**Kick-off memo: machine-tending workstation for hire**

A tool-rental firm wants to hire out a mobile workstation that loads turned parts into its customers' lathes. It is a cabinet bench with a six-axis collaborative arm on top and two trays that shuttle between operator and arm. Each unit goes to a new site every few weeks and runs two shifts among coolant mist, chips and careless handling.

What we need:

- **Volume and cost:** 100 a year, at a works cost of about €22,000 each.
- **Arm:** 10 kg at a tool flange to ISO 9409-1-50-4-M6, repeatable to 0.1 mm. It must work 800 mm beyond the bench's rear edge, about 200 mm above the worktop.
- **Work:** steel pins 17.8 mm in diameter and 100 mm long, 0.2 kg each. Supply a gripper for them. Each tray holds at least 20 pins, carries 10 kg and changes ends within 4 s.
- **People:** the trays run unguarded. A caught hand may see 140 N steady and 280 N in a blow (ISO/TS 15066). The stop circuit is ISO 13849-1, category 3. The arm must hold its load when power fails.
- **Size:** it rolls through a 1 m doorway, is at most 1,300 mm deep and weighs at most 300 kg. The worktop is 750 to 900 mm high. Two people move it on its own wheels and set it level.
- **Supplies:** 230 V single phase, up to 1,600 W, and air at 6 bar.
- **Durability:** the arm is sealed to IP54, with no cable or hose outside it between base and tool flange.
- **Repair:** the depot exchanges a failed joint drive in half a day with hand tools.

Processes and suppliers are open. Please come back with a layout, the main calculations and an honest list of what remains to be proved.

---

## What the load asks of the arm

The arm's links are 700 and 586 mm, and the last wrist axis lies 114 mm further out, so stretched level it reaches 1,400 mm. The 10 kg alone puts 98 N × 1.4 m = 137 N m on the shoulder. With the arm's own weight I estimate 269 N m there and 107 N m at the elbow. At the first wrist axis, a load at the flange acts at √(114² + 106²) = 156 mm, or 15 N m. With the flange's centre swung straight out from that axis, shoulder and elbow each carry about 4 N m more: 273 and 111.

On this bench the controller keeps the upper arm clear of the trays. Swung to the rear, it may lean about 55° from upright. With the forearm sloping back down to shoulder height, the reach is 2 × 700 × sin 54.7° = 1,143 mm. The base stands 190 mm inside the rear edge, which leaves about 950 mm beyond it.

## Where the trays go

| Choice | Taken | Set aside, and why |
|---|---|---|
| Tray layout | Two levels, one passing over the other | Side by side: an 820 mm bench leaves each tray under 400 mm, enough for 20 pins but not for the upper pallet's eight columns |
| Tray drive | Air cylinders | Servo axes cost more, and only two end positions are needed |
| Arm castings | Sand cast | Dies for six shapes can't be repaid at 100 a year; a shoulder shell milled from solid starts as a block of about 11 kg |
| Joints | Complete modules in a shell | A drive built into its casting must be stripped on the bench to be exchanged |

The lower tray has 24 nests and the upper pallet 32. A pin in the lower tray tops out at 188 mm above the table. The upper tray's underside is at 213 mm, so it clears the pins by the 25 mm that a finger needs; at 211 mm it would miss that by 2 mm. Each tray is 260 mm deep and travels 300 mm, so at opposite ends neither covers the other.

The lower tray is 414 mm wide, which keeps its edges 25 mm from the upper driver and 35 mm from the upper tray's shoes. At 460 mm those gaps would be 2 and 12 mm, which can shear a finger. Sag and tolerances still come off each 25 mm, so the posts must be taller and the lower tray and its driver narrower. Its four corner pins stand just outside its own shoes and rise 8 mm. A work pin's top meets the jaw guide's screw heads while the fingers are still 27.5 mm above the tray, so they pass over the corner pins. The arm's drawn pose, at 10 mm, must be raised by at least 18 mm.

## Keeping an open tray gentle

A 20 mm bore at a locked 2.5 bar gives 314 mm² × 0.25 N/mm² = 79 N. Fixed orifices of 0.45 mm hold the speed to 101 mm/s, or 109 mm/s from vented cylinders. The upper shuttle weighs 21 kg loaded and the lower about 16 kg, so a hand between the two then meets ½ × 37 × 0.109² = 0.22 J. On a hand with a stiffness of 75 N/mm that is a blow of 79 + √(79² + 2 × 75 × 220) = 277 N. Orifices of 0.5 mm would let the trays run at 125 and 135 mm/s, and the blow would be 315 N. A stop vents both cylinders. As both trays may move at once, one soft start serves the two after it. A divider stands between the two drivers, which pass each other at 25 mm above it. A floating coupler keeps the rails from side-loading each rod.

## One joint design in three sizes

Each module holds a frameless motor, a 100:1 strain wave gear, a crossed roller bearing, a brake, encoders and its drive board round a hollow shaft. An encoder ring on the output as well as on the motor serves the 0.1 mm target. Base and shoulder share one size, and so do all three wrists. Shoulder and elbow also share shaft bearings, brake discs and board, which serves the cost aim.

| Joint | Load, stretched | Gear, permitted average | Motor, steady at the joint | Brake slips at |
|---|---|---|---|---|
| Shoulder | 273 N m | 281 | 4.7 × 100 × 0.7 = 329 | 400 |
| Elbow | 111 N m | 140 | 168 | 170 |
| Wrist 1 | 15 N m plus the wrists' weight | 39 (24 at 2,000 rpm) | 35 | 45 |

A pin rises into a star plate to lock the shaft. The plate slips between two linings: 240 N × 0.35 × 2 × 24 mm × 100 gives 400 N m at the shoulder. That holds the load, yet stays under the gear's 433 N m peak only up to a friction of 0.37, so each brake must be shimmed to a measured slip torque.

The base's output bearing may carry 480 N m of tilt. I estimate 290 at rest, 365 in a stop and 460 at the drive's peak.

## Tubes, shells and bench

The upper arm is a 110 mm tube, bored to 100 at its ends. At 433 N m its shoulder end sees 433,000 / 41,400 = 10 N/mm² clear of its screw holes and, with 30% of the wall gone and a notch factor of 3, about 45 at them. 6061-T6 stands about 95 in fatigue, so stiffness rather than strength sets it. Both tubes are bonded and screwed to spigots.

The frame is 50 mm square tube, with a 12 mm steel top set flush inside it. The top takes the arm's bolts, and its 67 kg is useful ballast. Cabinet and trays, about 235 kg, resist tipping over the side feet with 235 × 9.81 × 0.382 = 881 N m, against about 290 from the arm at rest; hard stops are to be tested.

| Pieces | Material | Process, and what it asks |
|---|---|---|
| Base, joint shells, elbow bend | A356 | Sand cast, then machined; cored hollows and blended branches |
| Arm tubes | 6061-T6 | Bored and drilled |
| Motor cases, mounting rings | 6061-T6; C45 at the base and shoulder | Turned, then milled and drilled |
| Input shafts | 42CrMo4 | Turned, seal track hardened, ground |
| Lids and their rings | 6061-T6 | Turned and painted |
| Collar, upper arm bands | PA12 | Printed, no tooling |
| Forearm bands | 5052-H32 | Cut and rolled |
| Frame; tabletop | S235 | Sawn and welded; cut, drilled and tapped |
| Doors, side panels | DC01, 1.5 mm | Laser cut and bent, flanged on four sides |
| Guide beams | 6063-T6 | Standard profile, sawn |
| Trays, gripper body, fingers | 6061-T6 | Milled |

Bought parts include gears, motors, bearings, seals, encoders, rails, cylinders, switchgear, controller, hinges, feet and castors.

## The gripper

A 16 mm piston at 6 bar gives 121 N, shared by two jaws. Guide friction leaves an estimated 37 N at each finger. Grooves of 120° centre the pins. At a friction of 0.1 they hold 2 × 37 × 0.1 / sin 60° = 8.5 N, which suits 0.2 kg pins; a 10 kg load needs its own tool on the flange.

## Wires, air and stopping

A 48 V pair, a bus pair and two 2 mm hoses run through every hollow shaft. A tube that turns with the output keeps them off the fast shaft. Each electrical strand has its own coded plug at each board, so a module's wiring unplugs from the lid side. The hoses are to part at a union under each lid, not in the model yet.

The stop button's two channels reach a safety relay. It has the motors brake, then drops two contactors in series after 0.5 s. The tray valves spring to exhaust, so a trapped hand can push the tray away.

## Building and mending it

Weld and coat the frame, fit feet and castors, then the cabinet's contents, panels, top and doors. The tray guides follow, then the arm from the base outward, the gripper, and last the tray plates.

Each module is screwed to its neighbour first, past notches in its mounting ring. Its shell is then drawn on by screws reached from the lid end. To exchange a drive, the depot works in reverse.

## Check against the brief

| Target | Verdict |
|---|---|
| 10 kg at the flange | Estimated 273 N m at rest against 281, with the load's centre at the flange; to be tested. A load that hangs further out must be lighter |
| 800 mm beyond the rear edge | Met: about 950 |
| Repeatable to 0.1 mm | To be tested |
| ISO flange | Met: four M6 on 50 mm, 31.5 mm recess, 6 mm dowel |
| 20 pins a tray | Met: 24 and 32 |
| 10 kg a tray | Designed for 100 N on each; to be tested |
| Change within 4 s | 300 / 101 = 3.0 s for each tray, plus cushioning; to be tested |
| 140 N steady | Met by calculation: 79 N |
| 280 N in a blow | Estimated 277 N between both moving trays; to be tested. The arm's 10 kg at 1.5 m/s carries 11 J against 0.49, so a scanner must slow it near people |
| Stop, category 3 | Two channels from the button to the two contactors; to be validated |
| Holds load without power | Met by calculation at a friction of 0.35: brakes slip at 1.4 times the load or more. The shoulder's pin may let the tool drop 15 mm first |
| 1 m doorway | Met with the arm turned lengthways: 850 over swung castors |
| Depth 1,300 | Met: 1,169 from handles to air inlet |
| Worktop 750 to 900 | Met: 810 |
| 300 kg | Estimated 275; the first unit is to be weighed |
| Two people move and level it | Four castors of 100 kg and four screw feet; push to be tested |
| 230 V, 1,600 W; 6 bar | Drive supply 1,500 W plus 84 W at 24 V leaves too little for losses; the 30 A limit must come down, and the draw be measured. Air met |
| IP54 | Seals and gaskets at every joint, but gaskets must be added under the base and at the tool flange, and sealant where each output flange meets its neighbour; to be tested |
| Two shifts in mist and chips | Not shown: the cabinet's vents and fan need filters, and gear life is to be worked out |
| Nothing outside the arm | Met; the gripper's switch lead loops outside, but only to a socket in the flange's side |
| Exchange in half a day | To be tested |
| €22,000 | Not costed; served by air drives, sand casting, shared joint parts and standard profile |

Weak spots still open:

- The shoulder gear and the base bearing each have only 3 to 4% in hand at their worst case. If the weighed arm uses that up, they must be larger.
- At 2,000 rpm the shoulder gear is rated at 178 N m and the elbow's at 87, so stretched moves at full speed shorten their life.
- Shoulder and elbow peaks can exceed the 30 A supply, so the controller must plan moves to stay under it.
- A shoe closes on its damper at the stroke's end. Safety there rests on limited force and speed, so the blow must be measured before release.
- Between both trays, the first move after a stop leaves the blow only 1% under its limit. An orifice 0.01 mm wider would give 284 N, so smaller ones must be fitted; the change has 1 s to spare, less the cushioning.

design.py (build123d, millimetres) builds the pieces and their assembly, and ends with product, the parts list, where each made piece names the folder of its shop programs. Part 1 of 5:

FILE: design.py
"""Cobot workstation: a 10 kg six-axis arm with an air gripper, two shuttle trays and a two-door cabinet."""
import math
from functools import cache
from types import SimpleNamespace

from build123d import *


# ---------------------------------------------------------------- cabinet
WIDTH, TABLE, CLEAR = 820, 810, 90  # width, floor to tabletop, floor to frame
DEPTH = 1100
TUBE, TUBE_WALL, TUBE_R, TUBE_CAP = 50, 3, 4, 3
SPAN_X, SPAN_Y, SPAN_Z = WIDTH - 2 * TUBE, DEPTH - 2 * TUBE, TABLE - CLEAR - 2 * TUBE
POST_X, POST_Y, MID_Z, FRONT, SILL_Z = (WIDTH - TUBE) / 2, (DEPTH - TUBE) / 2, (TABLE + CLEAR) / 2, -DEPTH / 2, CLEAR + TUBE
TOP_T, FLOOR_T, FLOOR_W = 12, 2, 770
TOP_BEARERS, FLOOR_BEARERS, BEARER_HOLES = (-440, -60, 290, 430), (-250, 150), (-340, 60, 340)
SHEET, BEND_R, PAN = 1.5, 1.5, 24  # doors and panels: thickness, inside radius, depth
EDGE_BREAK = 0.3  # chamfer on the cut edges that a hand meets
PANEL_HOLES, PANEL_HOLE_IN, PANEL_GAP = (-250, 0, 250), 15, 1.5  # the gap at each end of a side panel is shimmed
PANEL_L, PANEL_H = SPAN_Y - 2 * PANEL_GAP, SPAN_Z - 2
STUD_HEAD, STUD_HEAD_T, STUD_PRESS = 7.5, 0.6, 0.08  # earth studs: the head, and the grip of the ribbed neck
VENT_L, VENT_W, VENTS = 80, 5, [(x, z) for x in (-100, 0, 100) for z in range(-240, -150, 15)]
DOOR_W, DOOR_H, DOOR_X = 356, 614, 179.5
HINGE_X, HINGE_Z, HINGE_OUT, HINGE_W, HINGE_H, LEAF, HINGE_HOLE_X, HINGE_HOLE_Z = 359, 221, 5, 28, 45, 4, 20, 13
HANDLE_X, HANDLE_PITCH, HANDLE_D, HANDLE_OUT, HANDLE_R = 42, 100, 10, 36, 15
SCREEN_W, SCREEN_H, SCREEN_Z = 204, 152, 571
SCREEN_CUT = (192, 138)  # cut-out of a 7 inch panel
STOP_Z, STOP_DISC, STOP_HOLE = 701, 60, 22.3  # IEC 60947-5-1 hole
CATCH_X, CATCH_HOLES, CATCH_NOSE, STRIKE_W, STRIKE_H, STRIKE_T = 60, (-17.5, 17.5), 7.4, 40, 14, 3
CATCH_Y = PAN + CATCH_NOSE - TUBE / 2
FOOT_X, FOOT_D, CORNER_W, CORNER_L, CORNER_T = 382, 60, 56, 160, 10
CASTOR_IN, CASTOR_H, WHEEL_D, WHEEL_W, CASTOR_TRAIL = 95, 70, 50, 22, 18
CASTOR_HOLES = [(x, y) for x in (-19, 19) for y in (-28, 28)]
GLAND_AT = (336, -480)  # mains gland under the floor
MAINS_X, MAINS_CLIPS, CLIP_LEG, CLIP_RISE = 315, (-300, -60), 13, 6.2  # the mains lead along the floor
REAR_W, REAR_H, FOOT_STEM, WELD_NUT_D, WELD_NUT_H = 780, 660, CLEAR + 30, 24, 16
FAN_AT, FAN, FAN_PITCH, ISOLATOR_AT, AIR_INLET_AT, REAR_EARTH_AT = (200, 150), 120, 105, (-250, 150), (-250, -150), (-310, 90)  # on the rear panel
FAN_VENTS = [(FAN_AT[0], FAN_AT[1] + y) for y in range(-40, 41, 8)]
GEAR_PLATE_W, GEAR_PLATE_H, GEAR_PLATE_T, GEAR_PLATE_FOOT, GEAR_PLATE_BACK = 710, 360, 2.5, 50, 30
DIN_L, DIN_Z, DIN_HOLES = 560, 270, (-265, 265)
VALVES_AT, VALVE_HOLES, AIR_UNIT_AT, AIR_UNIT_HOLES = (130, 110), (-62, 62), (275, 120), (-55, 55)
CONTROLLER_AT, CONTROLLER = (-130, -110), (340, 260, 110)
CONTROLLER_HOLES = [(x, y) for x in (-182, 182) for y in (-90, 90)]
CONTROLLER_PLUGS, VALVE_X, UNIT_H = (-120, -70, 43, 140, 100), (-30, 0, 30), 90
EARTH_AT, EARTH_HOLES, EARTH_WAYS = (-282, 340), (-58, 58), range(-44, 45, 11)  # earth bar
FLANGE_EARTH_X, FRAME_EARTH_X, FLOOR_EARTH_AT, TOP_EARTH_AT = 120, -300, (-340, 70), (-240, 120)
DIN_SCREWS = [(x, DIN_Z) for x in DIN_HOLES]
VALVE_SCREWS = [(VALVES_AT[0] + x, VALVES_AT[1]) for x in VALVE_HOLES]
AIR_UNIT_SCREWS = [(AIR_UNIT_AT[0] + x, AIR_UNIT_AT[1]) for x in AIR_UNIT_HOLES]
EARTH_SCREWS = [(EARTH_AT[0] + x, EARTH_AT[1]) for x in EARTH_HOLES]
GEAR_PLATE_NUTS = DIN_SCREWS + VALVE_SCREWS + AIR_UNIT_SCREWS + EARTH_SCREWS
# Width and depth of each unit, and where its copies stand along the rail
RAIL_UNITS = {"Breaker": (36, 75, 220), "Mains filter": (45, 80, 172), "Contactor": (45, 90, 120, 72), "Power supply": (40, 115, 20), "PLC": (120, 80, -90), "Safety relay": (45, 110, -200)}

# ---------------------------------------------------------------- trays; heights are from the tabletop
BED_X, BED_W, BED_L, BED_T = 211, 208, 780, 10
BED_HOLES = [(x, y) for x in (-88, 88) for y in (-335, 0, 335)]
BEAM, BEAM_L, BEAM_Y, INNER_X, OUTER_X = 40, 760, -150, 163, 267
SLOT, SLOT_LIP, BEAM_CORE, BEAM_BOLTS = 8.2, 4, 6.8, (-300, 0, 300)
RAIL, RAIL_HOLES = 15, range(-360, 361, 60)  # size 15 profile rail
STRIP_W, STRIP_T = 12, 4
BLOCK_W, BLOCK_L, BLOCK_H, BLOCK_Y = 47, 60, 24, (-105, 105)
BLOCK_HOLES = [(x, y) for x in (-19, 19) for y in (-15, 15)]
SHOE_W, SHOE_L, SHOE_T, SHOE_Y, SHOE_HOLES, SHOE_HOLE_X = 50, 420, 12, -300, (-180, -40, 40, 180), 10
SHOE_Z = BED_T + BEAM + BLOCK_H
STROKE, TRAY_L = 300, 260  # at the rear a tray stays 35 from the shoulder's sweep (ISO 13854, finger)
TRAY_Y = (TRAY_L - SHOE_L) / 2  # tray's middle from the shoe's
SIDE_PITCH = -TRAY_Y
SHOE_SIDE_HOLES = [k * SIDE_PITCH for k in range(-2, 3)]
LOWER_W, LOWER_T, LOWER_PIN_X = 414, 12, 197  # the lower tray's edges keep 25 from the upper driver (ISO 13854, finger)
SIDE_T, SIDE_H, UPPER_T, PALLET_W, PALLET_T, UPPER_PIN_X, PIN_Y = 8, 139, 6, 558, 12, 263, 90
SIDE_X, SIDE_SCREWS = OUTER_X + (SHOE_W + SIDE_T) / 2, (-110, 0, 110)
PIN_D, PIN_H, LOW_PIN_H = 12, 14, 8  # the gripper's fingers pass over the lower tray's pins
PIN_STUD, PIN_SEAT, PIN_PRESS, PALLET_PLAY = 20, 8, 0.04, 0.1
NEST_D, NEST_DEEP, NEST_PITCH, NEST_LEAD, NEST_SLOPE = 18, 10, 60, 1.5, 30
END_W, END_H, END_T, REAR_STOP_H, DAMPER_Z = 45, 83, 10, 68, 80
ROD_Z, LOWER_ROD_X, UPPER_ROD_X, DRIVER_T, DRIVER_FOOT, DRIVER_EDGE = 35, 199, 231, 15, 14, 1.5
LOWER_DRIVER, DRIVER_R, DRIVER_SCREWS = (16, 25), 3, (-6.5, 6.5)  # section of the bar
BORE, ROD_D, ROD_END, ROD_THREAD, BARREL_D, CAP_D = 20, 8, 44, 20, 21.3, 27  # ISO 6432
TRAY_SPEED = 101  # mm/s, set by the orifices in the flow controls
COUPLER_D, COUPLER_L, COUPLER_THREAD = 20, 36, 12  # floating joint on the rod
DRIVER_BACK = SHOE_Y + SHOE_HOLES[2] + STROKE + DRIVER_T / 2  # the face that the rod pushes, with its tray at the rear
NOSE_Y = DRIVER_BACK + COUPLER_L - COUPLER_THREAD + ROD_END
DIVIDER_X, DIVIDER_Y, DIVIDER_T, DIVIDER_L, DIVIDER_H, DIVIDER_SCREWS = (LOWER_ROD_X + UPPER_ROD_X) / 2, -230, 8, 590, 60, (-250, 0, 250)
NOSE_L, CAP_L, PORT_R, PORT_D, PORT_PITCH = 20, 17, 12, 9.73, 0.907  # ISO 6432, with G1/8 ports
ANGLE, ANGLE_T, ANGLE_W, ANGLE_HOLES = 45, 8, 31, [(34, -10), (34, 10)]  # the cylinders' feet
DRIVER_RELIEF, DRIVER_CORNER = 7, (OUTER_X - SHOE_W / 2 + 1, DRIVER_T / 2, SHOE_Z + SHOE_T - 2)
STAND_AT, STAND_H = (-334, 95), 88
HOSE_HOLE_AT, ARM_CABLE_Y, GROMMET_HOLE = (275, 360), 114, 24

# ---------------------------------------------------------------- arm
BASE_AT = (-87, 360)
SWING, LEAN, DROP, TOOL_TURN = -8, 14.7, 15.6, -25  # home pose: J1, upper arm from upright, forearm below level, J6
SHOULDER_H, UPPER_ARM, FOREARM, WRIST_SIDE, FLANGE_OUT = 180, 700, 586, 159, 106
BASE_D, BASE_CONE, BASE_PCD, BASE_FOOT, BASE_ROOM, BASE_FLAT = 190, 64, 170, 14, 128, 77
BASE_SOCKET_Z, BASE_SOCKET_R, BASE_AIR_X, BASE_AIR_Y = 42, 74, 26, 70
BASE_DOWEL, BASE_DOWEL_DEEP, BASE_SLOT_L, BASE_SLOT_DEEP = 8, 12, 9, 10  # a hole locates the base on one ISO 2338 dowel, a slot clocks it on the other
UPPER_D, UPPER_WALL, UPPER_SPIGOT, FORE_D, FORE_WALL, FORE_SPIGOT, TUBE_SCREWS = 110, 5, 22, 86, 4, 18, 8
PADS, PAD_L, PAD_DEEP, PAD_RAMP, PAD_HOLES = (205, 497), 80, 2, 30, (-15, 0, 15)  # flats for cable clamps, from J2
FLARE_L, MARK_D, MARK_L = 28, 2, 4  # the upper arm's flare to the elbow; zero marks at the seams
FLARE_SEAT, FORE_BAND, BAND_PLAY = 108, 0.8, 0.2
FOOT_T, COLLAR_D, COLLAR_BAND, COLLAR_H, BEND_REACH = 8, 143, 16, 30, 70
LID_T, LID_CROWN, RING_T, RING_SINK, RIM_T, SEAM, CAST_R = 1.5, 2, 3.5, 2.5, 9, 0.5, 3
FOAM, FOAM_SEAT, GASKET, GASKET_SEAT = 1, 0.7, 0.5, 0.4  # the lids' and the gripper's gaskets, free and squeezed
PLAY, PILOT_L, RECESS, EDGE = 0.04, 3, 2, 0.4  # slip fit on a diameter, spigot length, depth of a centring recess, lead-in
BOND, PUSH_FIT, PILOT_PLAY = 0.06, 0.02, 0.1  # on a diameter: room for adhesive, play in a keyed hub, play in a casting's bore
GEAR_SCREWS, END_SHIM, NOSE, SEAL_W, TUBE_SEAL_W, TUBE_BALL_W = 12, 0.2, 5, 4, 3, 4  # screws in the gear's ring, shim behind the rear bearing, shaft past the cam, widths
RUN_GAP, TRACK_UNDER, JOURNAL_PRESS, RING_LIP = 0.5, 0.06, 0.01, 0.7  # between faces that turn; seal track under, and journal over, the shaft's size; the output encoder ring's lip
CUP_RELIEF, CUP_RELIEF_W = 1, 8  # groove in the motor case over the flexspline's rim: depth, width
SEAM_SEAL_H, SEAM_SEAL_W = 2, 3  # section of the lip seal in each joint's seam
HOLD_SCREWS, HOLD_AT, HOLD_SINK = 4, 21.5, 3.5  # they keep a flanged bearing on its module until it is in its shell
STANDOFF, BOARD_T, BOARD_FLAT, CORD, CODE_RING_T, OUTPUT_RING_T, READER_GAP = 20, 1.6, 3, 1.5, 4, 3, 3
STAR_T, STAR_TEETH, SPACER_T, DISC_T, LINING_T, SHIM_T, CLIP_T, SHAFT_FLAT = 2, 6, 1.5, 1.5, 0.5, 0.5, 1.2, 0.8  # the brake's slip coupling
SPRING_L, SPRING_WAVES, SPRING_PRESS = 2.5, 3, 0.2  # its wave spring: fitted height, waves, and how far it is drawn into the disc
BRAKE_PIN_D, BRAKE_PIN_L, PIN_IN, PIN_STROKE = 8, 6.5, 4, 2.5
BRAKE_AT, READER_AT, MOTOR_LEAD_AT, BRAKE_LEAD_AT, READER_LEAD_AT = 120, 240, 36, 160, 200  # round the end shield
PLUG_H, MOTOR_PLUG, SIGNAL_PLUG, MOTOR_POLES, MOTOR_PIN = 7, (6, 10), (4, 7), (-3.2, 0, 3.2), 1.7
LINK_PLUG, LINK_H, LINK_POLES, LINK_PITCH, LINK_PIN, LINK_PIN_X, LINK_WIRE_Z = (8, 4.4), 5, (-5, 0, 5), 8.5, 2, 2, 3  # +48 V, 0 V and bus
CAN_D, CAN_H, CAN_PITCH = 10, 12.5, 5  # the capacitors of the 48 V link, under the boards
FET, FET_COLUMNS, FET_ROWS, SINK, GAP_PAD, GAP_PAD_SEAT = (6, 5, 1), (7, -0.8), (16, 23, 30), (15, 20), 2, 1.6  # power stage of the large board


def joint_sizes(**given):
    """One size of joint. Heights are from the seam at its output, toward its lid."""
    s = SimpleNamespace(**given)
    s.end = s.length - RING_T - LID_T - FOAM_SEAT
    s.room, s.lid_pcd, s.ring_id = s.od - 2 * s.wall, s.od - s.ring_w, s.od - 2 * s.ring_w
    s.rim, s.ledge_z = s.ring_id + 1, s.bearing_top + 2 * s.m
    s.ledge_top = s.ledge_z + s.ledge
    s.hub_z, s.over_heads = s.flange - 1.5, s.flange + s.m + RUN_GAP
    s.track, s.seal_seat = s.bore - SEAM_SEAL_H, s.bore + SEAM_SEAL_H
    s.gear_top = s.bearing_top + s.cup
    s.spline_z, s.cup_relief = s.gear_top - s.spline_w, (s.cup_room, s.cup_room - 2 * CUP_RELIEF_W)
    s.cam_z = min(s.spline_z, s.gear_top - s.key_l - 2)
    s.key_r, s.key_z = (s.shaft - 1) / 2 - s.key_deep, (s.cam_z + s.gear_top - 0.5) / 2
    s.floor, s.head_z = s.gear_top + s.front, s.gear_top + SEAL_W + 1
    s.stack_z, s.trench = s.floor + 1 + s.coil, (s.stator - 2.4, s.ball_od + 8)
    s.shield_z = s.stack_z + s.stack + s.coil + 1
    s.deck = s.shield_z + s.shield_t
    s.tail_z, s.flat_z, s.star_z = s.deck - DISC_T - SPACER_T - s.ball_w, s.deck - DISC_T - 0.3, s.deck + LINING_T
    s.spring_z = s.star_z + STAR_T + LINING_T + DISC_T
    s.clip_z = s.spring_z + SPRING_L + SHIM_T
    s.shaft_end, s.board_z = s.clip_z + CLIP_T + CODE_RING_T, s.deck + STANDOFF
    s.tube_end = s.shaft_end + READER_GAP + OUTPUT_RING_T - RING_LIP
    s.link_r, s.disc_d, s.code_d = s.deck_r - LINK_PLUG[0] / 2, 2 * s.deck_r - 20, 2 * s.deck_r - 24
    s.sink_z = s.board_z + BOARD_T + FET[2] + GAP_PAD_SEAT
    s.sink_h = s.length - LID_CROWN - GAP_PAD_SEAT - s.sink_z
    return s


# Shaft end, brake, encoders and board: shoulder and elbow share theirs
LARGE_REAR = dict(rear="Large", shaft=25, shaft_bore=17, ball="6805", ball_od=37, ball_w=7, ball_in=28.8, seal_od=32, clip_d=23.9, nose_clip_d=22.9, shim_od=35,
                  key="Large parallel key", key_w=4, key_l=12, key_deep=2.5, tube=15, tube_bore=13, tube_ball="6702", tube_ball_od=21, tube_seal_od=21,
                  shield_t=8, lining_w=6, spring_od=35, deck_r=37, board_d=88, board_hole=18, lay=3.6, bush=9, cans=(16, 78, 97, 141, 335))
SMALL_REAR = dict(rear="Small", shaft=20, shaft_bore=12, ball="6704", ball_od=27, ball_w=4, ball_in=22.6, seal_od=26, clip_d=19, nose_clip_d=18, shim_od=28,
                  key="Parallel key", key_w=2, key_l=8, key_deep=1.2, tube=10, tube_bore=8, tube_ball="6700", tube_ball_od=15, tube_seal_od=14,
                  shield_t=6, lining_w=4, spring_od=26, deck_r=26, board_d=64, board_hole=12, lay=2.3, bush=7, cans=(88, 325))
# First line of each: the outside. The further lines: coupling, output bearing, gear and motor
SHOULDER = joint_sizes(name="Shoulder", od=145, length=176, centre=90, reach=90, branch=143, blend=8, ring_w=11, lid_n=6,
                       wall=4.5, bore=139, ledge=13, pcd=125, m=5, n=12, notch=10.8, pilot=108, flange=8, coupling_l=16, mount_l=35,
                       race=100, bearing_od=112, bearing_flange=138, bearing_top=28, hub_pcd=80, hub_m=10, hub_l=20, cup_room=86,
                       gear=32, spline_od=110, spline_w=14, gear_pcd=100, gear_l=40, gear_seat=35, teeth_d=81.3, cup=38, boss=52, boss_t=7, cup_bore=26, cup_pcd=40, cup_n=8, cup_m=8, cup_l=16,
                       case=114, front=12, case_l=12, stator=100, stack=30, coil=6, gap_d=75, rotor_bore=62, slots=24, poles=28, lead_r=41, spring_t=0.8, spring_free=4.4, **LARGE_REAR)
ELBOW = joint_sizes(name="Elbow", od=115, length=140, centre=70, reach=70, branch=114, blend=7, ring_w=9, lid_n=4,
                    wall=3.5, bore=109, ledge=12, pcd=99, m=4, n=8, notch=8, pilot=82, flange=6, coupling_l=12, mount_l=20,
                    race=62, bearing_od=85, bearing_flange=0, bearing_top=20, hub_pcd=42, hub_m=8, hub_l=16, cup_room=68,
                    gear=25, spline_od=85, spline_w=10, gear_pcd=75, gear_l=45, gear_seat=14, teeth_d=63.5, cup=32, boss=40, boss_t=5, cup_bore=20, cup_pcd=30, cup_n=8, cup_m=6, cup_l=12,
                    case=91, front=9, case_l=8, stator=85, stack=23, coil=5.5, gap_d=63, rotor_bore=51, slots=18, poles=20, lead_r=37.5, spring_t=0.4, spring_free=4.1, **LARGE_REAR)
WRIST = joint_sizes(name="Wrist", od=88, length=112, centre=56, reach=58, branch=87, blend=6, ring_w=8, lid_n=4,
                    wall=3.5, bore=82, ledge=10, pcd=74, m=3, n=8, notch=6.5, pilot=58, flange=5, coupling_l=10, mount_l=16,
                    race=42.5, bearing_od=62, bearing_flange=0, bearing_top=14, hub_pcd=27, hub_m=5, hub_l=12, cup_room=48,
                    gear=17, spline_od=60, spline_w=6.5, gear_pcd=54, gear_l=40, gear_seat=8.5, teeth_d=43.2, cup=28, boss=27.2, boss_t=4, cup_bore=12, cup_pcd=19, cup_n=6, cup_m=5, cup_l=10,
                    case=66, front=7, case_l=8, stator=60, stack=10, coil=4.5, gap_d=43, rotor_bore=33, slots=18, poles=20, lead_r=26, spring_t=0.3, spring_free=4, **SMALL_REAR)
SIZES = [SHOULDER, SHOULDER, ELBOW, WRIST, WRIST, WRIST]
BASE_H = SHOULDER_H - SHOULDER.centre
UPPER_SIDE = SHOULDER.reach + SHOULDER.centre  # upper arm beside J1
FORE_SIDE = WRIST_SIDE - WRIST.reach - WRIST.centre  # forearm beside J1
BEND_RISE = UPPER_SIDE - ELBOW.centre - FORE_SIDE
UPPER_START = SHOULDER.reach + FOOT_T
UPPER_L, FORE_L = UPPER_ARM - UPPER_START - ELBOW.reach, FOREARM - BEND_REACH - WRIST.reach
UPPER_BORE, FORE_BORE, SPIGOT_PLAY, SPIGOT_WALL = UPPER_D - 2 * UPPER_WALL, FORE_D - 2 * FORE_WALL, 0.2, 7

# ---------------------------------------------------------------- tool flange (ISO 9409-1-50-4-M6) and gripper; heights run toward the work
TOOL_D, TOOL_RING, LIGHT_H, TOOL_NECK, TOOL_PCD, TOOL_ROOM, TOOL_SHELF, BUTTON_Z = 78, 10, 7, 73, 67, 52, 33, 26
TOOL_FACE, ISO_BOSS, ISO_BOSS_H, ISO_PCD, ISO_RECESS, ISO_DOWEL = FLANGE_OUT - WRIST.centre, 63, 7, 50, 31.5, 6
BUTTONS_AT, DOWEL_AT, TOOL_SOCKET_AT, TOOL_SCREWS = (180, 90), 180, 45, 8
TOOL_SCREW_AT = 180 / TOOL_SCREWS
TOOL_BOARD_D, TOOL_BOARD_PCD, TOOL_BOARD_HOLE, TOOL_LINK_R, TOOL_PLUG_R = 50, 43, 10, 14, 19
INLET_RELIEF_D, INLET_RELIEF_DEEP = 23, 2.5  # pocket in the shelf under the tool board's 48 V inlet
LIGHTS, LIGHT_Z, PIPE_D, PIPE_L = 8, TOOL_RING + LIGHT_H / 2, 4, 7  # the bright spots of the light ring, and the light pipe behind each
LIGHT_BOARD_D, LIGHT_BOARD_HOLE, LIGHT_POST, LIGHT_PLUG_R, LIGHT_PLUG_AT, LIGHT_FEED_AT = 57, 36, 16, 22, 225, 270
ADAPTER_T, ADAPTER_H, ADAPTER_NECK = 9, 15, 50
GRIP_L, GRIP_W, GRIP_H, HEAD_T, GUIDE_L, GUIDE_H = 37, 28, 42, 3, 27, 11
PISTON_D, PISTON_Z, JAW_STROKE, JAW_W, JAW_T, LEVER_R, LEVER_T, PORT_X, PORT_Z = 16, 25, 5, 8, 6, 4.5, 3, 3.5, 9
JAW_PLAY, JAW_HEAD, LEVER_D, LEVER_BORE, AIR_GROOVE, RELIEF_D, RELIEF_RAMP = 0.02, 5, 16, 3.05, 1.5, 19, 14
JAW_TAIL, JAW_PIN, JAW_PIN_PRESS, HEAD_RELIEF, NIPPLE_Z, PORT_SEAL = 14, 4, 0.02, 0.6, 8, 2.5
GRIP_BOLTS, GRIP_DOWELS, GUIDE_BOLTS = [(x, y) for x in (-6, 6) for y in (-11, 11)], [(-12, 0), (12, 0)], [(0, -11), (0, 11)]
HEAD_BOLTS = [(y, z) for y in (-10.5, 10.5) for z in (5, 37)]
FINGER_OUT, FINGER_GAP, FINGER_W, FINGER_L, FINGER_ROOT, FINGER_STEP, FINGER_BOLTS, FINGER_BOLT_Z = 33, 18, 24, 76, 8, 22, (-5.5, 5.5), 9
FINGER_HOLE_Z, VEE_DEEP, VEE_ANGLE = 37, 3.2, 120  # the grooves centre round work of 13 to 20

# ---------------------------------------------------------------- standard sizes
PITCH = {2: 0.4, 2.5: 0.45, 3: 0.5, 4: 0.7, 5: 0.8, 6: 1, 8: 1.25, 10: 1.5, 12: 1.75, 16: 2}
PASS = {2: 2.4, 2.5: 2.9, 3: 3.4, 4: 4.5, 5: 5.5, 6: 6.6, 8: 9, 10: 11}  # clearance holes
CAP_HEAD = {2: 3.8, 2.5: 4.5, 3: 5.5, 4: 7, 5: 8.5, 6: 10, 8: 13, 10: 16}
KEY = {2: 1.5, 2.5: 2, 3: 2.5, 4: 3, 5: 4, 6: 5, 8: 6, 10: 8}
RIVET_NUT, RIVET_NECK = {3: (5, 10.5), 4: (6, 11.5), 5: (7, 13), 6: (9, 14.5)}, 6  # body and length; the thread begins behind the neck
X, Y, Z = Vector(1, 0, 0), Vector(0, 1, 0), Vector(0, 0, 1)
UP, DOWN, FLIP = (Align.CENTER, Align.CENTER, Align.MIN), (Align.CENTER, Align.CENTER, Align.MAX), Rot(180, 0, 0)


# ================================================================ sketching helpers
def polar(r, angle, z=0.0):
    return Vector(r * math.cos(math.radians(angle)), r * math.sin(math.radians(angle)), z)


def frame(origin, x, z):
    return Plane(origin, x, z).location


def spots(points, z=0.0, below=False):
    """Places on a level face; their z looks out of it."""
    return [Pos(x, y, z) * FLIP if below else Pos(x, y, z) for x, y in points]


def ring(pcd, count, z=0.0, start=0.0, below=False):
    return spots([tuple(polar(pcd / 2, start + 360 * k / count))[:2] for k in range(count)], z, below)


def around(d, count, z, start=0.0):
    """Places on a round face, looking outward."""
    return [Rot(0, 0, start + 360 * k / count) * frame((d / 2, 0, z), Z, X) for k in range(count)]


def facing(way, points):
    return [frame(p, Z, way) for p in points]


def within(at, places):
    return [at * p for p in places]


def sunk(places, depth):
    return [p * Pos(0, 0, -depth) for p in places]


def holes(places, d, depth):
    with Locations(*places):
        Cylinder(d / 2, depth, align=DOWN, mode=Mode.SUBTRACT)


def counterbores(places, m, sink, depth):
    holes(places, PASS[m], depth)
    holes(places, CAP_HEAD[m] + (0.8 if m < 3 else 0.6), sink)


def sunk_holes(places, d, mouth, depth):
    for at in places:
        revolve(at * section([(0, 1), (mouth + 2, 1), (d, (d - mouth) / 2), (d, -depth), (0, -depth)], 0), Axis(at), mode=Mode.SUBTRACT)


def countersinks(places, m, depth, extra=0.0):
    """For ISO 10642 heads; extra sinks the head on a round face."""
    sunk_holes(places, PASS[m], 2.24 * m + 2 * extra, depth)


def rivet_seats(places, m):
    """For countersunk rivet nuts"""
    sunk_holes(places, RIVET_NUT[m][0], RIVET_NUT[m][0] + 3, TUBE_WALL)


def outline(points, plane=Plane.XY):
    with BuildSketch(plane) as sketch:
        area = sum(a[0] * b[1] - a[1] * b[0] for a, b in zip(points, points[1:] + points[:1]))
        Polygon(*(points if area > 0 else points[::-1]), align=None)
    return sketch.sketch


def section(points, edge=EDGE):
    """Half section of a round piece from (diameter, z) corners; each outside square corner gets a lead-in."""
    corners, broken = [Vector(d / 2, z) for d, z in points], []
    sense = sum(a.cross(b).Z for a, b in zip(corners, corners[1:] + corners[:1]))
    for a, b, c in zip(corners[-1:] + corners, corners, corners[1:] + corners[:1]):
        u, v = (b - a).normalized(), (c - b).normalized()
        size = min(edge, 0.3 * (b - a).length, 0.3 * (c - b).length)
        broken += [b - u * size, b + v * size] if size > 0.19 and b.X > 0 and u.cross(v).Z * math.copysign(1, sense) > 0.99 else [b]
    return outline([(p.X, p.Y) for p in broken], Plane.XZ)


def sleeve(od, bore, z0, z1, edge=0.0):
    return section([(bore, z0), (od, z0), (od, z1), (bore, z1)], edge)


def block(x0, x1, y0, y1, z0, z1, mode=Mode.ADD):
    with Locations(((x0 + x1) / 2, (y0 + y1) / 2, (z0 + z1) / 2)):
        Box(abs(x1 - x0), abs(y1 - y0), abs(z1 - z0), mode=mode)


def rounded(w, h, r, plane=Plane.XY):
    with BuildSketch(plane) as sketch:
        RectangleRounded(w, h, r)
    return sketch.sketch


def hexagon(flats, z):
    with BuildSketch(Plane.XY.offset(z)) as sketch:
        RegularPolygon(flats / 2, 6, major_radius=False)
    return sketch.sketch


def slots(places, length, width, plane=Plane.XY):
    with BuildSketch(plane) as sketch:
        with Locations(*places):
            SlotOverall(length, width)
    return sketch.sketch


def spokes(r, count, start=0.0):
    return [Rot(0, 0, start + 360 * k / count) * Pos(r, 0) for k in range(count)]


def edges_at(part, axis, points):
    """The edges along an axis that pass nearest to the given points."""
    return [part.edges().filter_by(axis).sort_by_distance(p)[0] for p in points]


# ================================================================ arm: shells, tubes and covers
def branch_face(s):
    """End of a shell's branch, looking outward."""
    return frame((s.reach, 0, s.centre), Z, X)


def coupling_seat(s, at):
    """Pilot bore, threads and dowel hole that take a joint's output flange"""
    revolve(at * section([(0, 0), (s.pilot + 1, 0), (s.pilot, -0.5), (s.pilot, -PILOT_L - 2), (0, -PILOT_L - 2)], 0), Axis(at), mode=Mode.SUBTRACT)
    holes(within(at, ring(s.pcd, s.n)), s.m, s.coupling_l - s.flange + s.m - 0.5)
    holes(within(at, ring(s.pcd, 1, start=180 / s.n)), s.m, 2 * s.m)


def zero_mark(face, d):
    """Place of the notch in the rim of an end face."""
    return face * Pos(d / 2, 0)


def shell_marks(s):
    return [zero_mark(Pos(0, 0, SEAM) * Rot(0, 180, 0), s.od), zero_mark(branch_face(s), s.branch)]


def shell_skin(s):
    """A barrel with a blended branch."""
    with BuildPart() as skin:
        with Locations(Pos(0, 0, SEAM) * Rot(0, 0, 180)):
            Cylinder(s.od / 2, s.end - SEAM, align=UP)
        with Locations(frame((0, 0, s.centre), Z, X)):
            Cylinder(s.branch / 2, s.reach, align=UP)
        fillet([e for e in skin.edges() if e.geom_type not in (GeomType.LINE, GeomType.CIRCLE)], s.blend)
    return skin.part


def shell_room(s, neck, out):
    """The cored hollow of barrel and branch; it stays above the ledge that carries the joint"""
    with BuildPart() as room:
        with Locations(frame((0, 0, s.centre), Z, X)):
            Cylinder(s.room / 2 - 1.5, s.od / 2 + 2, align=UP)
        fillet(room.edges().sort_by(Axis.X)[-1], CAST_R)
        block(0, s.od, -s.od, s.od, 0, s.ledge_top + 2, Mode.SUBTRACT)
        with Locations(frame((s.od / 2 + 2, 0, s.centre), Z, X)):
            Cylinder(neck / 2, s.reach + out - s.od / 2 - 2, align=UP)
        with BuildSketch(Plane.XZ) as barrel:
            Polygon((0, s.ledge_top + 1.5), (s.room / 2, s.ledge_top + 1.5), (s.room / 2, s.end - RIM_T), (s.rim / 2, s.end - RIM_T), (s.rim / 2, s.end), (0, s.end), align=None)
            fillet(barrel.vertices().group_by(Axis.X)[-1], CAST_R)
        revolve(axis=Axis.Z)
    return room.part


def spigot(bore, length):
    return section([(0, 0), (bore - SPIGOT_PLAY, 0), (bore - SPIGOT_PLAY, length - 1), (bore - SPIGOT_PLAY - 2, length), (0, length)], 0)


def shell(s, tube_bore=0, spigot_l=0, m=0, clock=0.0, branch_clock=0.0):
    """T-shaped joint shell. Its branch takes the next joint, or ends in a spigot for a tube.
    Hole patterns are clocked so that coupling screws and notches line up in the home pose."""
    with BuildPart() as part:
        add(shell_skin(s))
        if tube_bore:
            revolve(branch_face(s) * spigot(tube_bore, spigot_l), Axis(branch_face(s)))
        # seat of the seam seal, mouth and ledge
        revolve(section([(0, SEAM), (s.seal_seat + 2 * EDGE, SEAM), (s.seal_seat, SEAM + EDGE), (s.seal_seat, SEAM + SEAM_SEAL_W), (s.bore, SEAM + SEAM_SEAL_W),
                         (s.bore, s.ledge_z), (s.case + 1, s.ledge_z), (s.case + 1, s.centre), (0, s.centre)], 0), Axis.Z, mode=Mode.SUBTRACT)
        add(shell_room(s, tube_bore - 2 * SPIGOT_WALL if tube_bore else s.pilot - 5, spigot_l), mode=Mode.SUBTRACT)
        holes(ring(s.pcd, s.n, s.end, clock + 180 / s.n), s.notch, s.end - s.ledge_top)  # way for the driver, and spot faces
        holes(ring(s.pcd, s.n, s.ledge_top, clock + 180 / s.n), PASS[s.m], s.ledge)
        holes(within(Rot(0, 0, clock), lid_screws(s, s.end)), 2.5, 7)
        holes(shell_marks(s)[:1 if tube_bore else 2], MARK_D, MARK_L)
        if tube_bore:
            holes(within(branch_face(s), around(tube_bore, TUBE_SCREWS, spigot_l / 2, 180 / TUBE_SCREWS)), m, SPIGOT_WALL + 1)
            extrude(slots([(s.reach, 0)], 2 * MARK_L, MARK_D, Plane.XY.offset(s.centre + (s.branch - MARK_D) / 2)), MARK_D, mode=Mode.SUBTRACT)  # mark at the tube's seam
        else:
            coupling_seat(s, branch_face(s) * Rot(0, 0, branch_clock))
    return part.part


def lid_screws(s, z):
    return ring(s.lid_pcd, s.lid_n, z, 180 / s.lid_n)


def make_shoulder_shell():
    return shell(SHOULDER, branch_clock=-LEAN)


def make_elbow_shell():
    return shell(ELBOW, UPPER_BORE, UPPER_SPIGOT, 5)


def make_forearm_shell():
    return shell(WRIST, FORE_BORE, FORE_SPIGOT, 4, clock=-DROP)


def make_wrist_shell():
    return shell(WRIST)


BASE_MARK, BASE_AIR = zero_mark(Pos(0, 0, BASE_H) * Rot(0, 0, 90), SHOULDER.od), facing(Y, [(side * BASE_AIR_X, BASE_AIR_Y, BASE_SOCKET_Z) for side in (1, -1)])
BASE_DOWELS = ring(BASE_PCD, 2, below=True)


def base_slot():
    """Lies along the line between the two dowels, so their distance needn't match"""
    return slots([(0, 0)], BASE_SLOT_L, BASE_DOWEL + PLAY, Plane(BASE_DOWELS[1]))


def make_base():
    s = SHOULDER
    with BuildPart() as base:
        revolve(section([(BASE_ROOM, 0), (BASE_D, 0), (BASE_D, 4), (s.od, BASE_CONE), (s.od, BASE_H), (s.pilot, BASE_H), (s.pilot, BASE_H - 18), (BASE_ROOM, BASE_H - 28)]), Axis.Z)
        with Locations(*within(Pos(0, 0, BASE_FOOT), spokes(BASE_FLAT, 4, 45))):
            Box(BASE_D, BASE_D, BASE_H, align=(Align.MIN, Align.CENTER, Align.MIN), mode=Mode.SUBTRACT)
        holes(ring(BASE_PCD, 4, BASE_FOOT, 45), PASS[8], BASE_FOOT)
        holes(BASE_DOWELS[:1], BASE_DOWEL, BASE_DOWEL_DEEP)
        extrude(base_slot(), -BASE_SLOT_DEEP, mode=Mode.SUBTRACT)
        holes(ring(s.pcd, s.n, BASE_H, SWING), s.m, 12.5)
        holes(ring(s.pcd, 1, BASE_H, SWING + 180 / s.n), s.m, 2 * s.m)
        holes(around(BASE_D, 1, BASE_SOCKET_Z, 90), 32, BASE_D / 2 - BASE_SOCKET_R)  # seat of the cable socket
        holes(around(BASE_D, 1, BASE_SOCKET_Z, 90), 20, 40)
        holes(sunk(BASE_AIR, -15), 14, 15)  # seats of the hose couplings
        holes(BASE_AIR, 6, 15)
        holes([BASE_MARK], MARK_D, MARK_L)
    return base.part


BEND_SEAT, BEND_END = FLIP * Rot(0, 0, DROP - LEAN), frame((BEND_REACH, 0, BEND_RISE), -Z, X)
BEND_MARK = zero_mark(Location(FLIP), ELBOW.od)


@cache
def bend_body(wall=0.0):
    """The quarter turn from the elbow's diameter to the forearm's."""
    with BuildPart() as body:
        for k in range(11):
            turn, ease = math.radians(9 * k), (1 - math.cos(math.pi * k / 10)) / 2
            centre = (BEND_REACH * (1 - math.cos(turn)), 0, BEND_RISE * math.sin(turn))
            with BuildSketch(Plane(centre, (math.cos(turn), 0, -math.sin(turn)), (math.sin(turn), 0, math.cos(turn)))):
                Circle((ELBOW.od + (WRIST.od - ELBOW.od) * ease) / 2 - wall)
        loft()
    return body.part


def bend_room():
    """Hollow of the bend, necked at both ends"""
    with BuildPart() as room:
        add(bend_body(5))
        block(-ELBOW.od, BEND_REACH - 6, -ELBOW.od, ELBOW.od, 13, 2 * ELBOW.od, Mode.INTERSECT)
        fillet(room.faces().filter_by(GeomType.PLANE).edges(), CAST_R - 1)
        Cylinder(ELBOW.pilot / 2 - 2.5, 15, align=UP)
        with Locations(BEND_END * Pos(0, 0, -8)):
            Cylinder(FORE_BORE / 2 - SPIGOT_WALL, FORE_SPIGOT + 8, align=UP)
    return room.part


def make_elbow_bend():
    with BuildPart() as bend:
        add(bend_body())
        revolve(BEND_END * spigot(FORE_BORE, FORE_SPIGOT), Axis(BEND_END))
        add(bend_room(), mode=Mode.SUBTRACT)
        coupling_seat(ELBOW, BEND_SEAT)
        holes([BEND_MARK], MARK_D, MARK_L)
        holes(within(BEND_END, around(FORE_BORE, TUBE_SCREWS, FORE_SPIGOT / 2, 180 / TUBE_SCREWS)), 4, SPIGOT_WALL + 1)
    return bend.part


def tube_screws(d, z):
    return around(d, TUBE_SCREWS, z, 180 / TUBE_SCREWS)


def arm_tube(d, bore, seat, length):
    """Both ends are bored for their spigots, which are bonded and screwed"""
    end = [(bore - 1, seat + 1.5), (bore, seat + 1), (bore, 0), (d, 0)]
    revolve(section(end + [(x, length - z) for x, z in end[::-1]]), Axis.Z)


def pad_holes():
    return facing(X, [(UPPER_D / 2 - PAD_DEEP, 0, pad - UPPER_START + dz) for pad in PADS for dz in PAD_HOLES])


def make_upper_arm_tube():
    with BuildPart() as tube:
        arm_tube(UPPER_D, UPPER_BORE, UPPER_SPIGOT, UPPER_L)
        revolve(sleeve(UPPER_D + 1, FLARE_SEAT, UPPER_L - FLARE_L - BAND_PLAY, UPPER_L), Axis.Z, mode=Mode.SUBTRACT)
        for d, z in ((UPPER_D, UPPER_SPIGOT / 2), (FLARE_SEAT, UPPER_L - UPPER_SPIGOT / 2)):
            countersinks(tube_screws(d, z), 5, UPPER_WALL + 1, 0.3)
        end = [(UPPER_D / 2 - PAD_DEEP, PAD_L / 2), (UPPER_D / 2 + PAD_DEEP, PAD_L / 2 + 2 * PAD_DEEP / math.tan(math.radians(PAD_RAMP)))]
        for pad in PADS:
            extrude(outline([(x, pad - UPPER_START + side * z) for side in (1, -1) for x, z in end[::side]], Plane.XZ), 20, both=True, mode=Mode.SUBTRACT)
        holes(pad_holes(), 3, UPPER_WALL)
    return tube.part


def make_forearm_tube():
    with BuildPart() as tube:
        arm_tube(FORE_D, FORE_BORE, FORE_SPIGOT, FORE_L)
        for z in (FORE_SPIGOT / 2, FORE_L - FORE_SPIGOT / 2):
            countersinks(tube_screws(FORE_D, z), 4, FORE_WALL + 1, 0.3)
    return tube.part


def make_tube_foot():
    """Flange between the shoulder's branch and the upper arm tube"""
    s, bore, seat = SHOULDER, UPPER_BORE - 2 * SPIGOT_WALL, UPPER_BORE - SPIGOT_PLAY
    with BuildPart() as foot:
        revolve(section([(bore, -PILOT_L), (s.pilot - PILOT_PLAY, -PILOT_L), (s.pilot - PILOT_PLAY, 0), (s.room, 0), (s.room, FOOT_T), (seat, FOOT_T),
                         (seat, FOOT_T + UPPER_SPIGOT), (bore, FOOT_T + UPPER_SPIGOT)]), Axis.Z)
        holes(ring(s.pcd, s.n, FOOT_T), PASS[s.m], FOOT_T)
        holes(ring(s.pcd, 1, FOOT_T, 180 / s.n), s.m + 0.1, FOOT_T)
        holes(within(Rot(0, 0, LEAN), tube_screws(UPPER_BORE, FOOT_T + UPPER_SPIGOT / 2)), 5, SPIGOT_WALL + 1)
    return foot.part


def make_collar():
    with BuildPart() as collar:
        revolve(section([(COLLAR_D - 6.6, 0), (COLLAR_D, 0), (COLLAR_D, COLLAR_BAND), (UPPER_D + 5, COLLAR_H), (UPPER_D + 0.4, COLLAR_H),
                         (UPPER_D + 0.4, COLLAR_H - 4), (COLLAR_D - 6.6, COLLAR_BAND - 1)], 0), Axis.Z)
    return collar.part


def make_upper_arm_band():
    """One half of the flare that covers the screws at the elbow."""
    with BuildPart() as part:
        revolve(section([(FLARE_SEAT + BAND_PLAY, 0), (ELBOW.branch, 0), (UPPER_D, FLARE_L), (FLARE_SEAT + BAND_PLAY, FLARE_L)], 0), Axis.Z, 180)
    return part.part


def make_forearm_band():
    """One half of the thin sleeve over the screws at the tube's end."""
    with BuildPart() as part:
        revolve(sleeve(FORE_D + BAND_PLAY + 2 * FORE_BAND, FORE_D + BAND_PLAY, 0, FORE_SPIGOT - 2), Axis.Z, 180)
    return part.part


def lid(s):
    """Its rim seats on the shell and sets the gasket's squeeze."""
    with BuildPart() as part:
        top = LID_T + RING_T
        revolve(section([(0, top - LID_CROWN), (s.ring_id - 4, top - LID_CROWN), (s.ring_id - 4, 0), (s.od - 2, 0), (s.od - 2, -FOAM_SEAT), (s.od, -FOAM_SEAT),
                         (s.od, LID_T), (s.ring_id - 0.4, LID_T), (s.ring_id - 0.4, top), (0, top)], 0.2), Axis.Z)
        holes(lid_screws(s, LID_T), PASS[2.5], LID_T)
    return part.part


def make_shoulder_lid():
    return lid(SHOULDER)


def make_elbow_lid():
    return lid(ELBOW)


def make_wrist_lid():
    return lid(WRIST)


def lid_ring(s):
    with BuildPart() as part:
        revolve(section([(s.ring_id, 0), (s.od, 0), (s.od, RING_T - 1), (s.od - 2, RING_T), (s.ring_id, RING_T)], 0.3), Axis.Z)
        counterbores(lid_screws(s, RING_T), 2.5, RING_SINK, RING_T)
    return part.part


def make_shoulder_lid_ring():
    return lid_ring(SHOULDER)


def make_elbow_lid_ring():
    return lid_ring(ELBOW)


def make_wrist_lid_ring():
    return lid_ring(WRIST)


def lid_gasket(s):
    with BuildPart() as part:
        revolve(sleeve(s.od - 2.4, s.ring_id, 0, FOAM), Axis.Z)
        holes(lid_screws(s, FOAM), PASS[2.5], FOAM)
    return part.part


def make_shoulder_lid_gasket():
    return lid_gasket(SHOULDER)


def make_elbow_lid_gasket():
    return lid_gasket(ELBOW)


def make_wrist_lid_gasket():
    return lid_gasket(WRIST)


# ================================================================ joint modules, drawn at their heights above the seam
def hub_screws(s, z, below=False):
    return ring(s.hub_pcd, s.cup_n, z, 180 / s.cup_n, below)


def output_flange(s, stock=0.0):
    """Its screws in the bearing carry 1480, 490 or 90 N m by friction, twice what the brake passes on or more.
    Its rim is the seam seal's track: ground and nickel plated on steel, hard anodised on aluminium."""
    bore, pilot = s.cup_bore + 4, s.pilot - PILOT_PLAY
    with BuildPart() as part:
        revolve(section([(bore, -PILOT_L), (pilot, -PILOT_L), (pilot, 0), (s.track + stock, 0), (s.track + stock, s.flange), (s.race + 1, s.flange), (s.race + 1, s.hub_z), (bore, s.hub_z)]), Axis.Z)
        holes(ring(s.pcd, s.n, s.flange), PASS[s.m], s.flange)
        holes(ring(s.pcd, 1, s.flange, 180 / s.n), s.m + 0.1, s.flange)
        holes(hub_screws(s, s.hub_z), PASS[s.hub_m], s.hub_z + PILOT_L)
    return part.part


def make_shoulder_output_flange():
    return output_flange(SHOULDER)


def make_elbow_output_flange():
    return output_flange(ELBOW)


def make_wrist_output_flange():
    return output_flange(WRIST)


def centring_bush(s):
    """Seats in the output bearing, and centres flexspline, output flange and cable tube on it."""
    collar, pilot, top = s.cup_bore + 4 - PUSH_FIT, s.cup_bore - PUSH_FIT, s.bearing_top + s.boss_t - 0.5
    with BuildPart() as part:
        revolve(section([(s.tube + PUSH_FIT, -PILOT_L), (collar, -PILOT_L), (collar, s.hub_z), (pilot, s.hub_z), (pilot, top), (s.tube + PUSH_FIT, top)], 0.3), Axis.Z)
    return part.part


def make_shoulder_centring_bush():
    return centring_bush(SHOULDER)


def make_elbow_centring_bush():
    return centring_bush(ELBOW)


def make_wrist_centring_bush():
    return centring_bush(WRIST)


def cable_tube(s):
    """Turns with the output and keeps the wires off the input shaft. Ground outside: the shaft's inner seal and the bearing under the output encoder's ring run on it."""
    with BuildPart() as part:
        revolve(sleeve(s.tube, s.tube_bore, -PILOT_L, s.tube_end, 0.2), Axis.Z)
    return part.part


def make_shoulder_cable_tube():
    return cable_tube(SHOULDER)


def make_elbow_cable_tube():
    return cable_tube(ELBOW)


def make_wrist_cable_tube():
    return cable_tube(WRIST)


def hold_screws(s, z):
    return ring(s.pcd, HOLD_SCREWS, z, HOLD_AT, below=True)


def bearing_outer_ring(s):
    with BuildPart() as part:
        revolve(sleeve(s.bearing_od - PLAY, s.race + 0.1, s.flange + RUN_GAP, s.bearing_top, EDGE), Axis.Z)
        counterbores(ring(s.gear_pcd, GEAR_SCREWS, s.flange + RUN_GAP, below=True), s.m, s.gear_seat - s.flange - RUN_GAP, s.bearing_top)
    return part.part

def make_shoulder_bearing_outer_ring():
    """Good for 480 N m of tilt. With 10 kg at full reach the base's bearing carries 290 at rest, 365 in a stop, 405 as the brake slips, and 460 at most at the drive's peak.
    The shell's screws go into its flange, which clears the heads of the coupling screws and lets them pass at assembly."""
    s = SHOULDER
    bore, neck, pilot, seat = s.race + 0.1, s.pcd - CAP_HEAD[s.m] - 3 * RUN_GAP, s.bearing_od - PLAY, s.bearing_top - RECESS
    with BuildPart() as part:
        revolve(section([(bore, s.flange + RUN_GAP), (neck, s.flange + RUN_GAP), (neck, s.over_heads), (s.bearing_flange, s.over_heads), (s.bearing_flange, seat),
                         (pilot, seat), (pilot, s.bearing_top), (bore, s.bearing_top)]), Axis.Z)
        holes(ring(s.pcd, s.n, seat), CAP_HEAD[s.m] + RUN_GAP, seat)
        holes(ring(s.pcd, s.n, seat, 180 / s.n), s.m, seat)
        counterbores(hold_screws(s, s.over_heads), 3, HOLD_SINK, seat)
    return part.part


def make_elbow_bearing_outer_ring():
    return bearing_outer_ring(ELBOW)


def make_wrist_bearing_outer_ring():
    return bearing_outer_ring(WRIST)


def bearing_inner_ring(s):
    with BuildPart() as part:
        revolve(sleeve(s.race - PLAY, s.cup_bore, s.hub_z, s.bearing_top, EDGE), Axis.Z)
        holes(hub_screws(s, s.bearing_top), s.hub_m, s.bearing_top)
        holes(ring(s.cup_pcd, s.cup_n, s.bearing_top), s.cup_m, s.bearing_top)
    return part.part


def make_shoulder_bearing_inner_ring():
    return bearing_inner_ring(SHOULDER)


def make_elbow_bearing_inner_ring():
    return bearing_inner_ring(ELBOW)


def make_wrist_bearing_inner_ring():
    return bearing_inner_ring(WRIST)


def flexspline(s):
    d, z, skin = s.teeth_d - 0.2, s.bearing_top, 0.6
    with BuildPart() as part:
        revolve(section([(s.cup_bore, z), (s.boss, z), (s.boss, z + 1), (d - 4, z + 1), (d - 0.6, z + 2.7), (d - 0.6, s.spline_z - 1), (d, s.spline_z), (d, s.gear_top), (d - 3 * skin, s.gear_top),
                         (d - 3 * skin, z + 3), (d - 4.6, z + 1 + skin), (s.boss, z + 1 + skin), (s.boss, z + s.boss_t), (s.cup_bore, z + s.boss_t)], 0), Axis.Z)
        holes(ring(s.cup_pcd, s.cup_n, z + s.boss_t), PASS[s.cup_m], s.boss_t)
    return part.part


def make_shoulder_flexspline():
    return flexspline(SHOULDER)


def make_elbow_flexspline():
    return flexspline(ELBOW)


def make_wrist_flexspline():
    return flexspline(WRIST)


def circular_spline(s):
    with BuildPart() as part:
        revolve(sleeve(s.spline_od - PLAY, s.teeth_d, s.spline_z, s.gear_top, EDGE), Axis.Z)
        holes(ring(s.gear_pcd, GEAR_SCREWS, s.gear_top), PASS[s.m], s.spline_w)
    return part.part


def make_shoulder_circular_spline():
    return circular_spline(SHOULDER)


def make_elbow_circular_spline():
    return circular_spline(ELBOW)


def make_wrist_circular_spline():
    return circular_spline(WRIST)


def wave_generator(s):
    """The oval cam and its thin bearing are drawn as one round piece"""
    with BuildPart() as part:
        revolve(sleeve(s.teeth_d - 2.1, s.shaft + 2, s.spline_z, s.gear_top - 0.5, 0.3), Axis.Z)
        revolve(sleeve(s.shaft + 6, s.shaft - 1, s.cam_z, s.gear_top - 0.5, 0.2), Axis.Z)
        block(0, s.key_r + s.key_w + 0.2, -s.key_w / 2, s.key_w / 2, s.cam_z, s.gear_top, Mode.SUBTRACT)
        revolve(sleeve(0.87 * s.teeth_d, 0.77 * s.teeth_d, s.gear_top - 2, s.gear_top), Axis.Z, mode=Mode.SUBTRACT)  # between the races
    return part.part


def make_shoulder_wave_generator():
    return wave_generator(SHOULDER)


def make_elbow_wave_generator():
    return wave_generator(ELBOW)


def make_wrist_wave_generator():
    return wave_generator(WRIST)


def notches(s, count):
    return slots(spokes((s.pcd + s.notch) / 2, count), 2 * s.notch + 0.4, s.notch + 0.4)


def mounting_ring(s):
    """Centres output bearing and circular spline; its ears are drawn against the shell's ledge. A flanged bearing seats on the ears, and the gear's screws are sunk in the ring."""
    low, top, floor = s.bearing_top - RECESS, s.spline_z + RECESS, s.bearing_top + (RUN_GAP if s.bearing_flange else 0)
    with BuildPart() as part:
        revolve(section([(s.bearing_od, low), (s.bore - PILOT_PLAY, low), (s.bore - PILOT_PLAY, s.ledge_z), (s.case - 1, s.ledge_z), (s.case - 1, top), (s.spline_od, top), (s.spline_od, s.spline_z),
                         (s.cup_room, s.spline_z), (s.cup_room, floor), (s.bearing_od, floor)]), Axis.Z)
        extrude(notches(s, s.n), s.ledge_z, mode=Mode.SUBTRACT)  # the coupling screws pass here
        holes(ring(s.pcd, s.n, s.ledge_z, 180 / s.n), PASS[s.m] if s.bearing_flange else s.m, s.ledge_z)
        if s.bearing_flange:
            counterbores(ring(s.gear_pcd, GEAR_SCREWS, floor, below=True), s.m, s.gear_seat - floor, s.spline_z)
            holes(hold_screws(s, low), 3, s.ledge_z - low)
        else:
            holes(ring(s.gear_pcd, GEAR_SCREWS, s.spline_z), PASS[s.m], s.spline_z)
    return part.part


def make_shoulder_mounting_ring():
    return mounting_ring(SHOULDER)


def make_elbow_mounting_ring():
    return mounting_ring(ELBOW)


def make_wrist_mounting_ring():
    return mounting_ring(WRIST)


def case_screws(s, d):
    return around(d, 3, (s.shield_z + s.deck) / 2, 90)


def case_section(s):
    """From the gear: seat of the shaft seal, a land, seat of the front bearing, stator and end shield."""
    top, land, seal = s.head_z + s.ball_w, s.shaft + 4, s.gear_top + SEAL_W
    return section([(s.spline_od, s.gear_top - RECESS), (s.case, s.gear_top - RECESS), (s.case, s.deck + 2), (s.stator + 1.2, s.deck + 2), (s.stator + 1.2, s.shield_z),
                    (s.stator + BOND, s.shield_z), (s.stator + BOND, s.stack_z), (s.stator - 2, s.stack_z), (s.stator - 2, top), (s.ball_od, top),
                    (s.ball_od, s.head_z), (land, s.head_z), (land, seal), (s.seal_od, seal), (s.seal_od, s.gear_top), (s.spline_od, s.gear_top)])


def motor_case(s):
    with BuildPart() as part:
        revolve(case_section(s), Axis.Z)
        if s.floor < s.head_z + s.ball_w:  # room for the windings round the bearing
            revolve(sleeve(*s.trench, s.floor, s.stack_z), Axis.Z, mode=Mode.SUBTRACT)
        revolve(sleeve(*s.cup_relief, s.gear_top, s.gear_top + CUP_RELIEF), Axis.Z, mode=Mode.SUBTRACT)  # the flexspline's rim turns clear of the case
        holes(ring(s.gear_pcd, GEAR_SCREWS, s.gear_top, below=True), s.m, s.front)
        countersinks(case_screws(s, s.case), 3, (s.case - s.stator) / 2, 0.2)
    return part.part


def make_shoulder_motor_case():
    return motor_case(SHOULDER)


def make_elbow_motor_case():
    return motor_case(ELBOW)


def make_wrist_motor_case():
    return motor_case(WRIST)


def foot_screws(s, angle, z):
    """The two screws of the solenoid's or the reader's foot."""
    return within(Rot(0, 0, angle), spots([(s.deck_r - 1, -8), (s.deck_r - 1, 8)], z))


def pin_guide(s):
    return ring(2 * (s.deck_r - PIN_IN), 1, s.deck, BRAKE_AT)


def end_shield(s):
    od, boss, seat, well = s.stator + 1.2 - PLAY, s.ball_od + 6, s.tail_z + s.ball_w + END_SHIM, s.deck - DISC_T - 0.5
    with BuildPart() as part:
        revolve(section([(s.ball_od, s.tail_z), (boss, s.tail_z), (boss, s.shield_z), (od, s.shield_z), (od, s.deck), (s.disc_d + 1.4, s.deck), (s.disc_d + 1.4, well),
                         (s.ball_od - 3, well), (s.ball_od - 3, seat), (s.ball_od, seat)], 0.3), Axis.Z)
        holes(ring(2 * s.deck_r, 3, s.deck, 60), 3, s.shield_t)
        holes(foot_screws(s, BRAKE_AT, s.deck) + foot_screws(s, READER_AT, s.deck), 2.5, s.shield_t)
        holes(pin_guide(s), BRAKE_PIN_D, s.shield_t)
        holes(ring(2 * s.lead_r, 1, s.deck, MOTOR_LEAD_AT), s.bush, s.shield_t)
        holes(case_screws(s, od), 3, 8.5)
    return part.part


def make_shoulder_end_shield():
    return end_shield(SHOULDER)


def make_elbow_end_shield():
    return end_shield(ELBOW)


def make_wrist_end_shield():
    return end_shield(WRIST)


def input_shaft(s, stock=0.0):
    """The seal's track is induction hardened and plunge ground, a little under the journal, so that the front bearing passes it untouched. Stock is for grinding, on a diameter."""
    cam, track, journal, collar, rotor = s.shaft - 1 - PUSH_FIT, s.shaft - TRACK_UNDER + stock, s.shaft + JOURNAL_PRESS + stock, s.shaft + 2.4, s.rotor_bore - BOND
    nose, head, top, tail, pocket = s.cam_z - NOSE, s.head_z + s.ball_w, s.stack_z + s.stack + 2, s.tail_z + s.ball_w, s.shaft_end - TUBE_BALL_W
    with BuildPart() as part:
        revolve(section([(s.shaft_bore, nose + TUBE_SEAL_W), (s.tube_seal_od, nose + TUBE_SEAL_W), (s.tube_seal_od, nose), (cam, nose), (cam, s.gear_top - 0.5), (track, s.gear_top - 0.5),
                         (track, s.head_z - 1), (journal, s.head_z - 0.2), (journal, head), (collar, head), (collar, s.stack_z - 3),
                         (rotor + 3, s.stack_z - 3), (rotor + 3, s.stack_z - 2), (rotor, s.stack_z - 2), (rotor, top), (collar, top),
                         (collar, s.tail_z), (journal, s.tail_z), (journal, tail + 0.2), (s.shaft - BOND, tail + 1), (s.shaft - BOND, s.shaft_end),
                         (s.tube_ball_od + PUSH_FIT, s.shaft_end), (s.tube_ball_od + PUSH_FIT, pocket), (s.shaft_bore, pocket)], 0.3), Axis.Z)
        for d, z in ((s.clip_d, s.clip_z - 0.1), (s.nose_clip_d, s.cam_z - CLIP_T)):  # DIN 471 grooves; each clip lies on its loaded flank
            revolve(sleeve(s.shaft + 1, d, z, z + CLIP_T + 0.1), Axis.Z, mode=Mode.SUBTRACT)
        extrude(slots([(0, 0)], s.key_l, s.key_w, Plane(key_seat(s))), s.key_w, mode=Mode.SUBTRACT)
        for side in (-1, 1):  # flats for the drive discs
            block(side * (s.shaft / 2 - SHAFT_FLAT), side * s.shaft, -s.shaft, s.shaft, s.flat_z, s.shaft_end, Mode.SUBTRACT)
    return part.part


def make_shoulder_input_shaft():
    return input_shaft(SHOULDER)


def make_elbow_input_shaft():
    return input_shaft(ELBOW)


def make_wrist_input_shaft():
    return input_shaft(WRIST)


def key_seat(s):
    return frame((s.key_r, 0, s.key_z), Z, X)


def parallel_key(s):
    with BuildPart() as key:
        extrude(slots([(0, 0)], s.key_l - 0.2, s.key_w), s.key_w)
    return key.part


def make_large_parallel_key():
    return parallel_key(ELBOW)


def make_parallel_key():
    return parallel_key(WRIST)


def stator(s):
    with BuildPart() as part:
        with BuildSketch(Plane.XY.offset(s.stack_z)):
            Circle(s.stator / 2)
            Circle(s.gap_d / 2, mode=Mode.SUBTRACT)
            with PolarLocations(s.gap_d / 2, s.slots):
                Rectangle(2.4, 1.2, mode=Mode.SUBTRACT)  # slot mouths
        extrude(amount=s.stack)
        revolve(sleeve(s.stator - 4, s.gap_d + 3, s.stack_z - s.coil, s.stack_z + s.stack + s.coil, 1.4), Axis.Z)  # windings
    return part.part


def make_shoulder_stator():
    return stator(SHOULDER)


def make_elbow_stator():
    return stator(ELBOW)


def make_wrist_stator():
    return stator(WRIST)


def rotor(s):
    with BuildPart() as part:
        with BuildSketch(Plane.XY.offset(s.stack_z - 2)):
            Circle(s.gap_d / 2 - 0.6)
            Circle(s.rotor_bore / 2, mode=Mode.SUBTRACT)
            with PolarLocations(s.gap_d / 2 - 0.6, s.poles):
                Rectangle(4, 0.6, mode=Mode.SUBTRACT)  # between the magnets
        extrude(amount=s.stack + 4)
    return part.part


def make_shoulder_rotor():
    return rotor(SHOULDER)
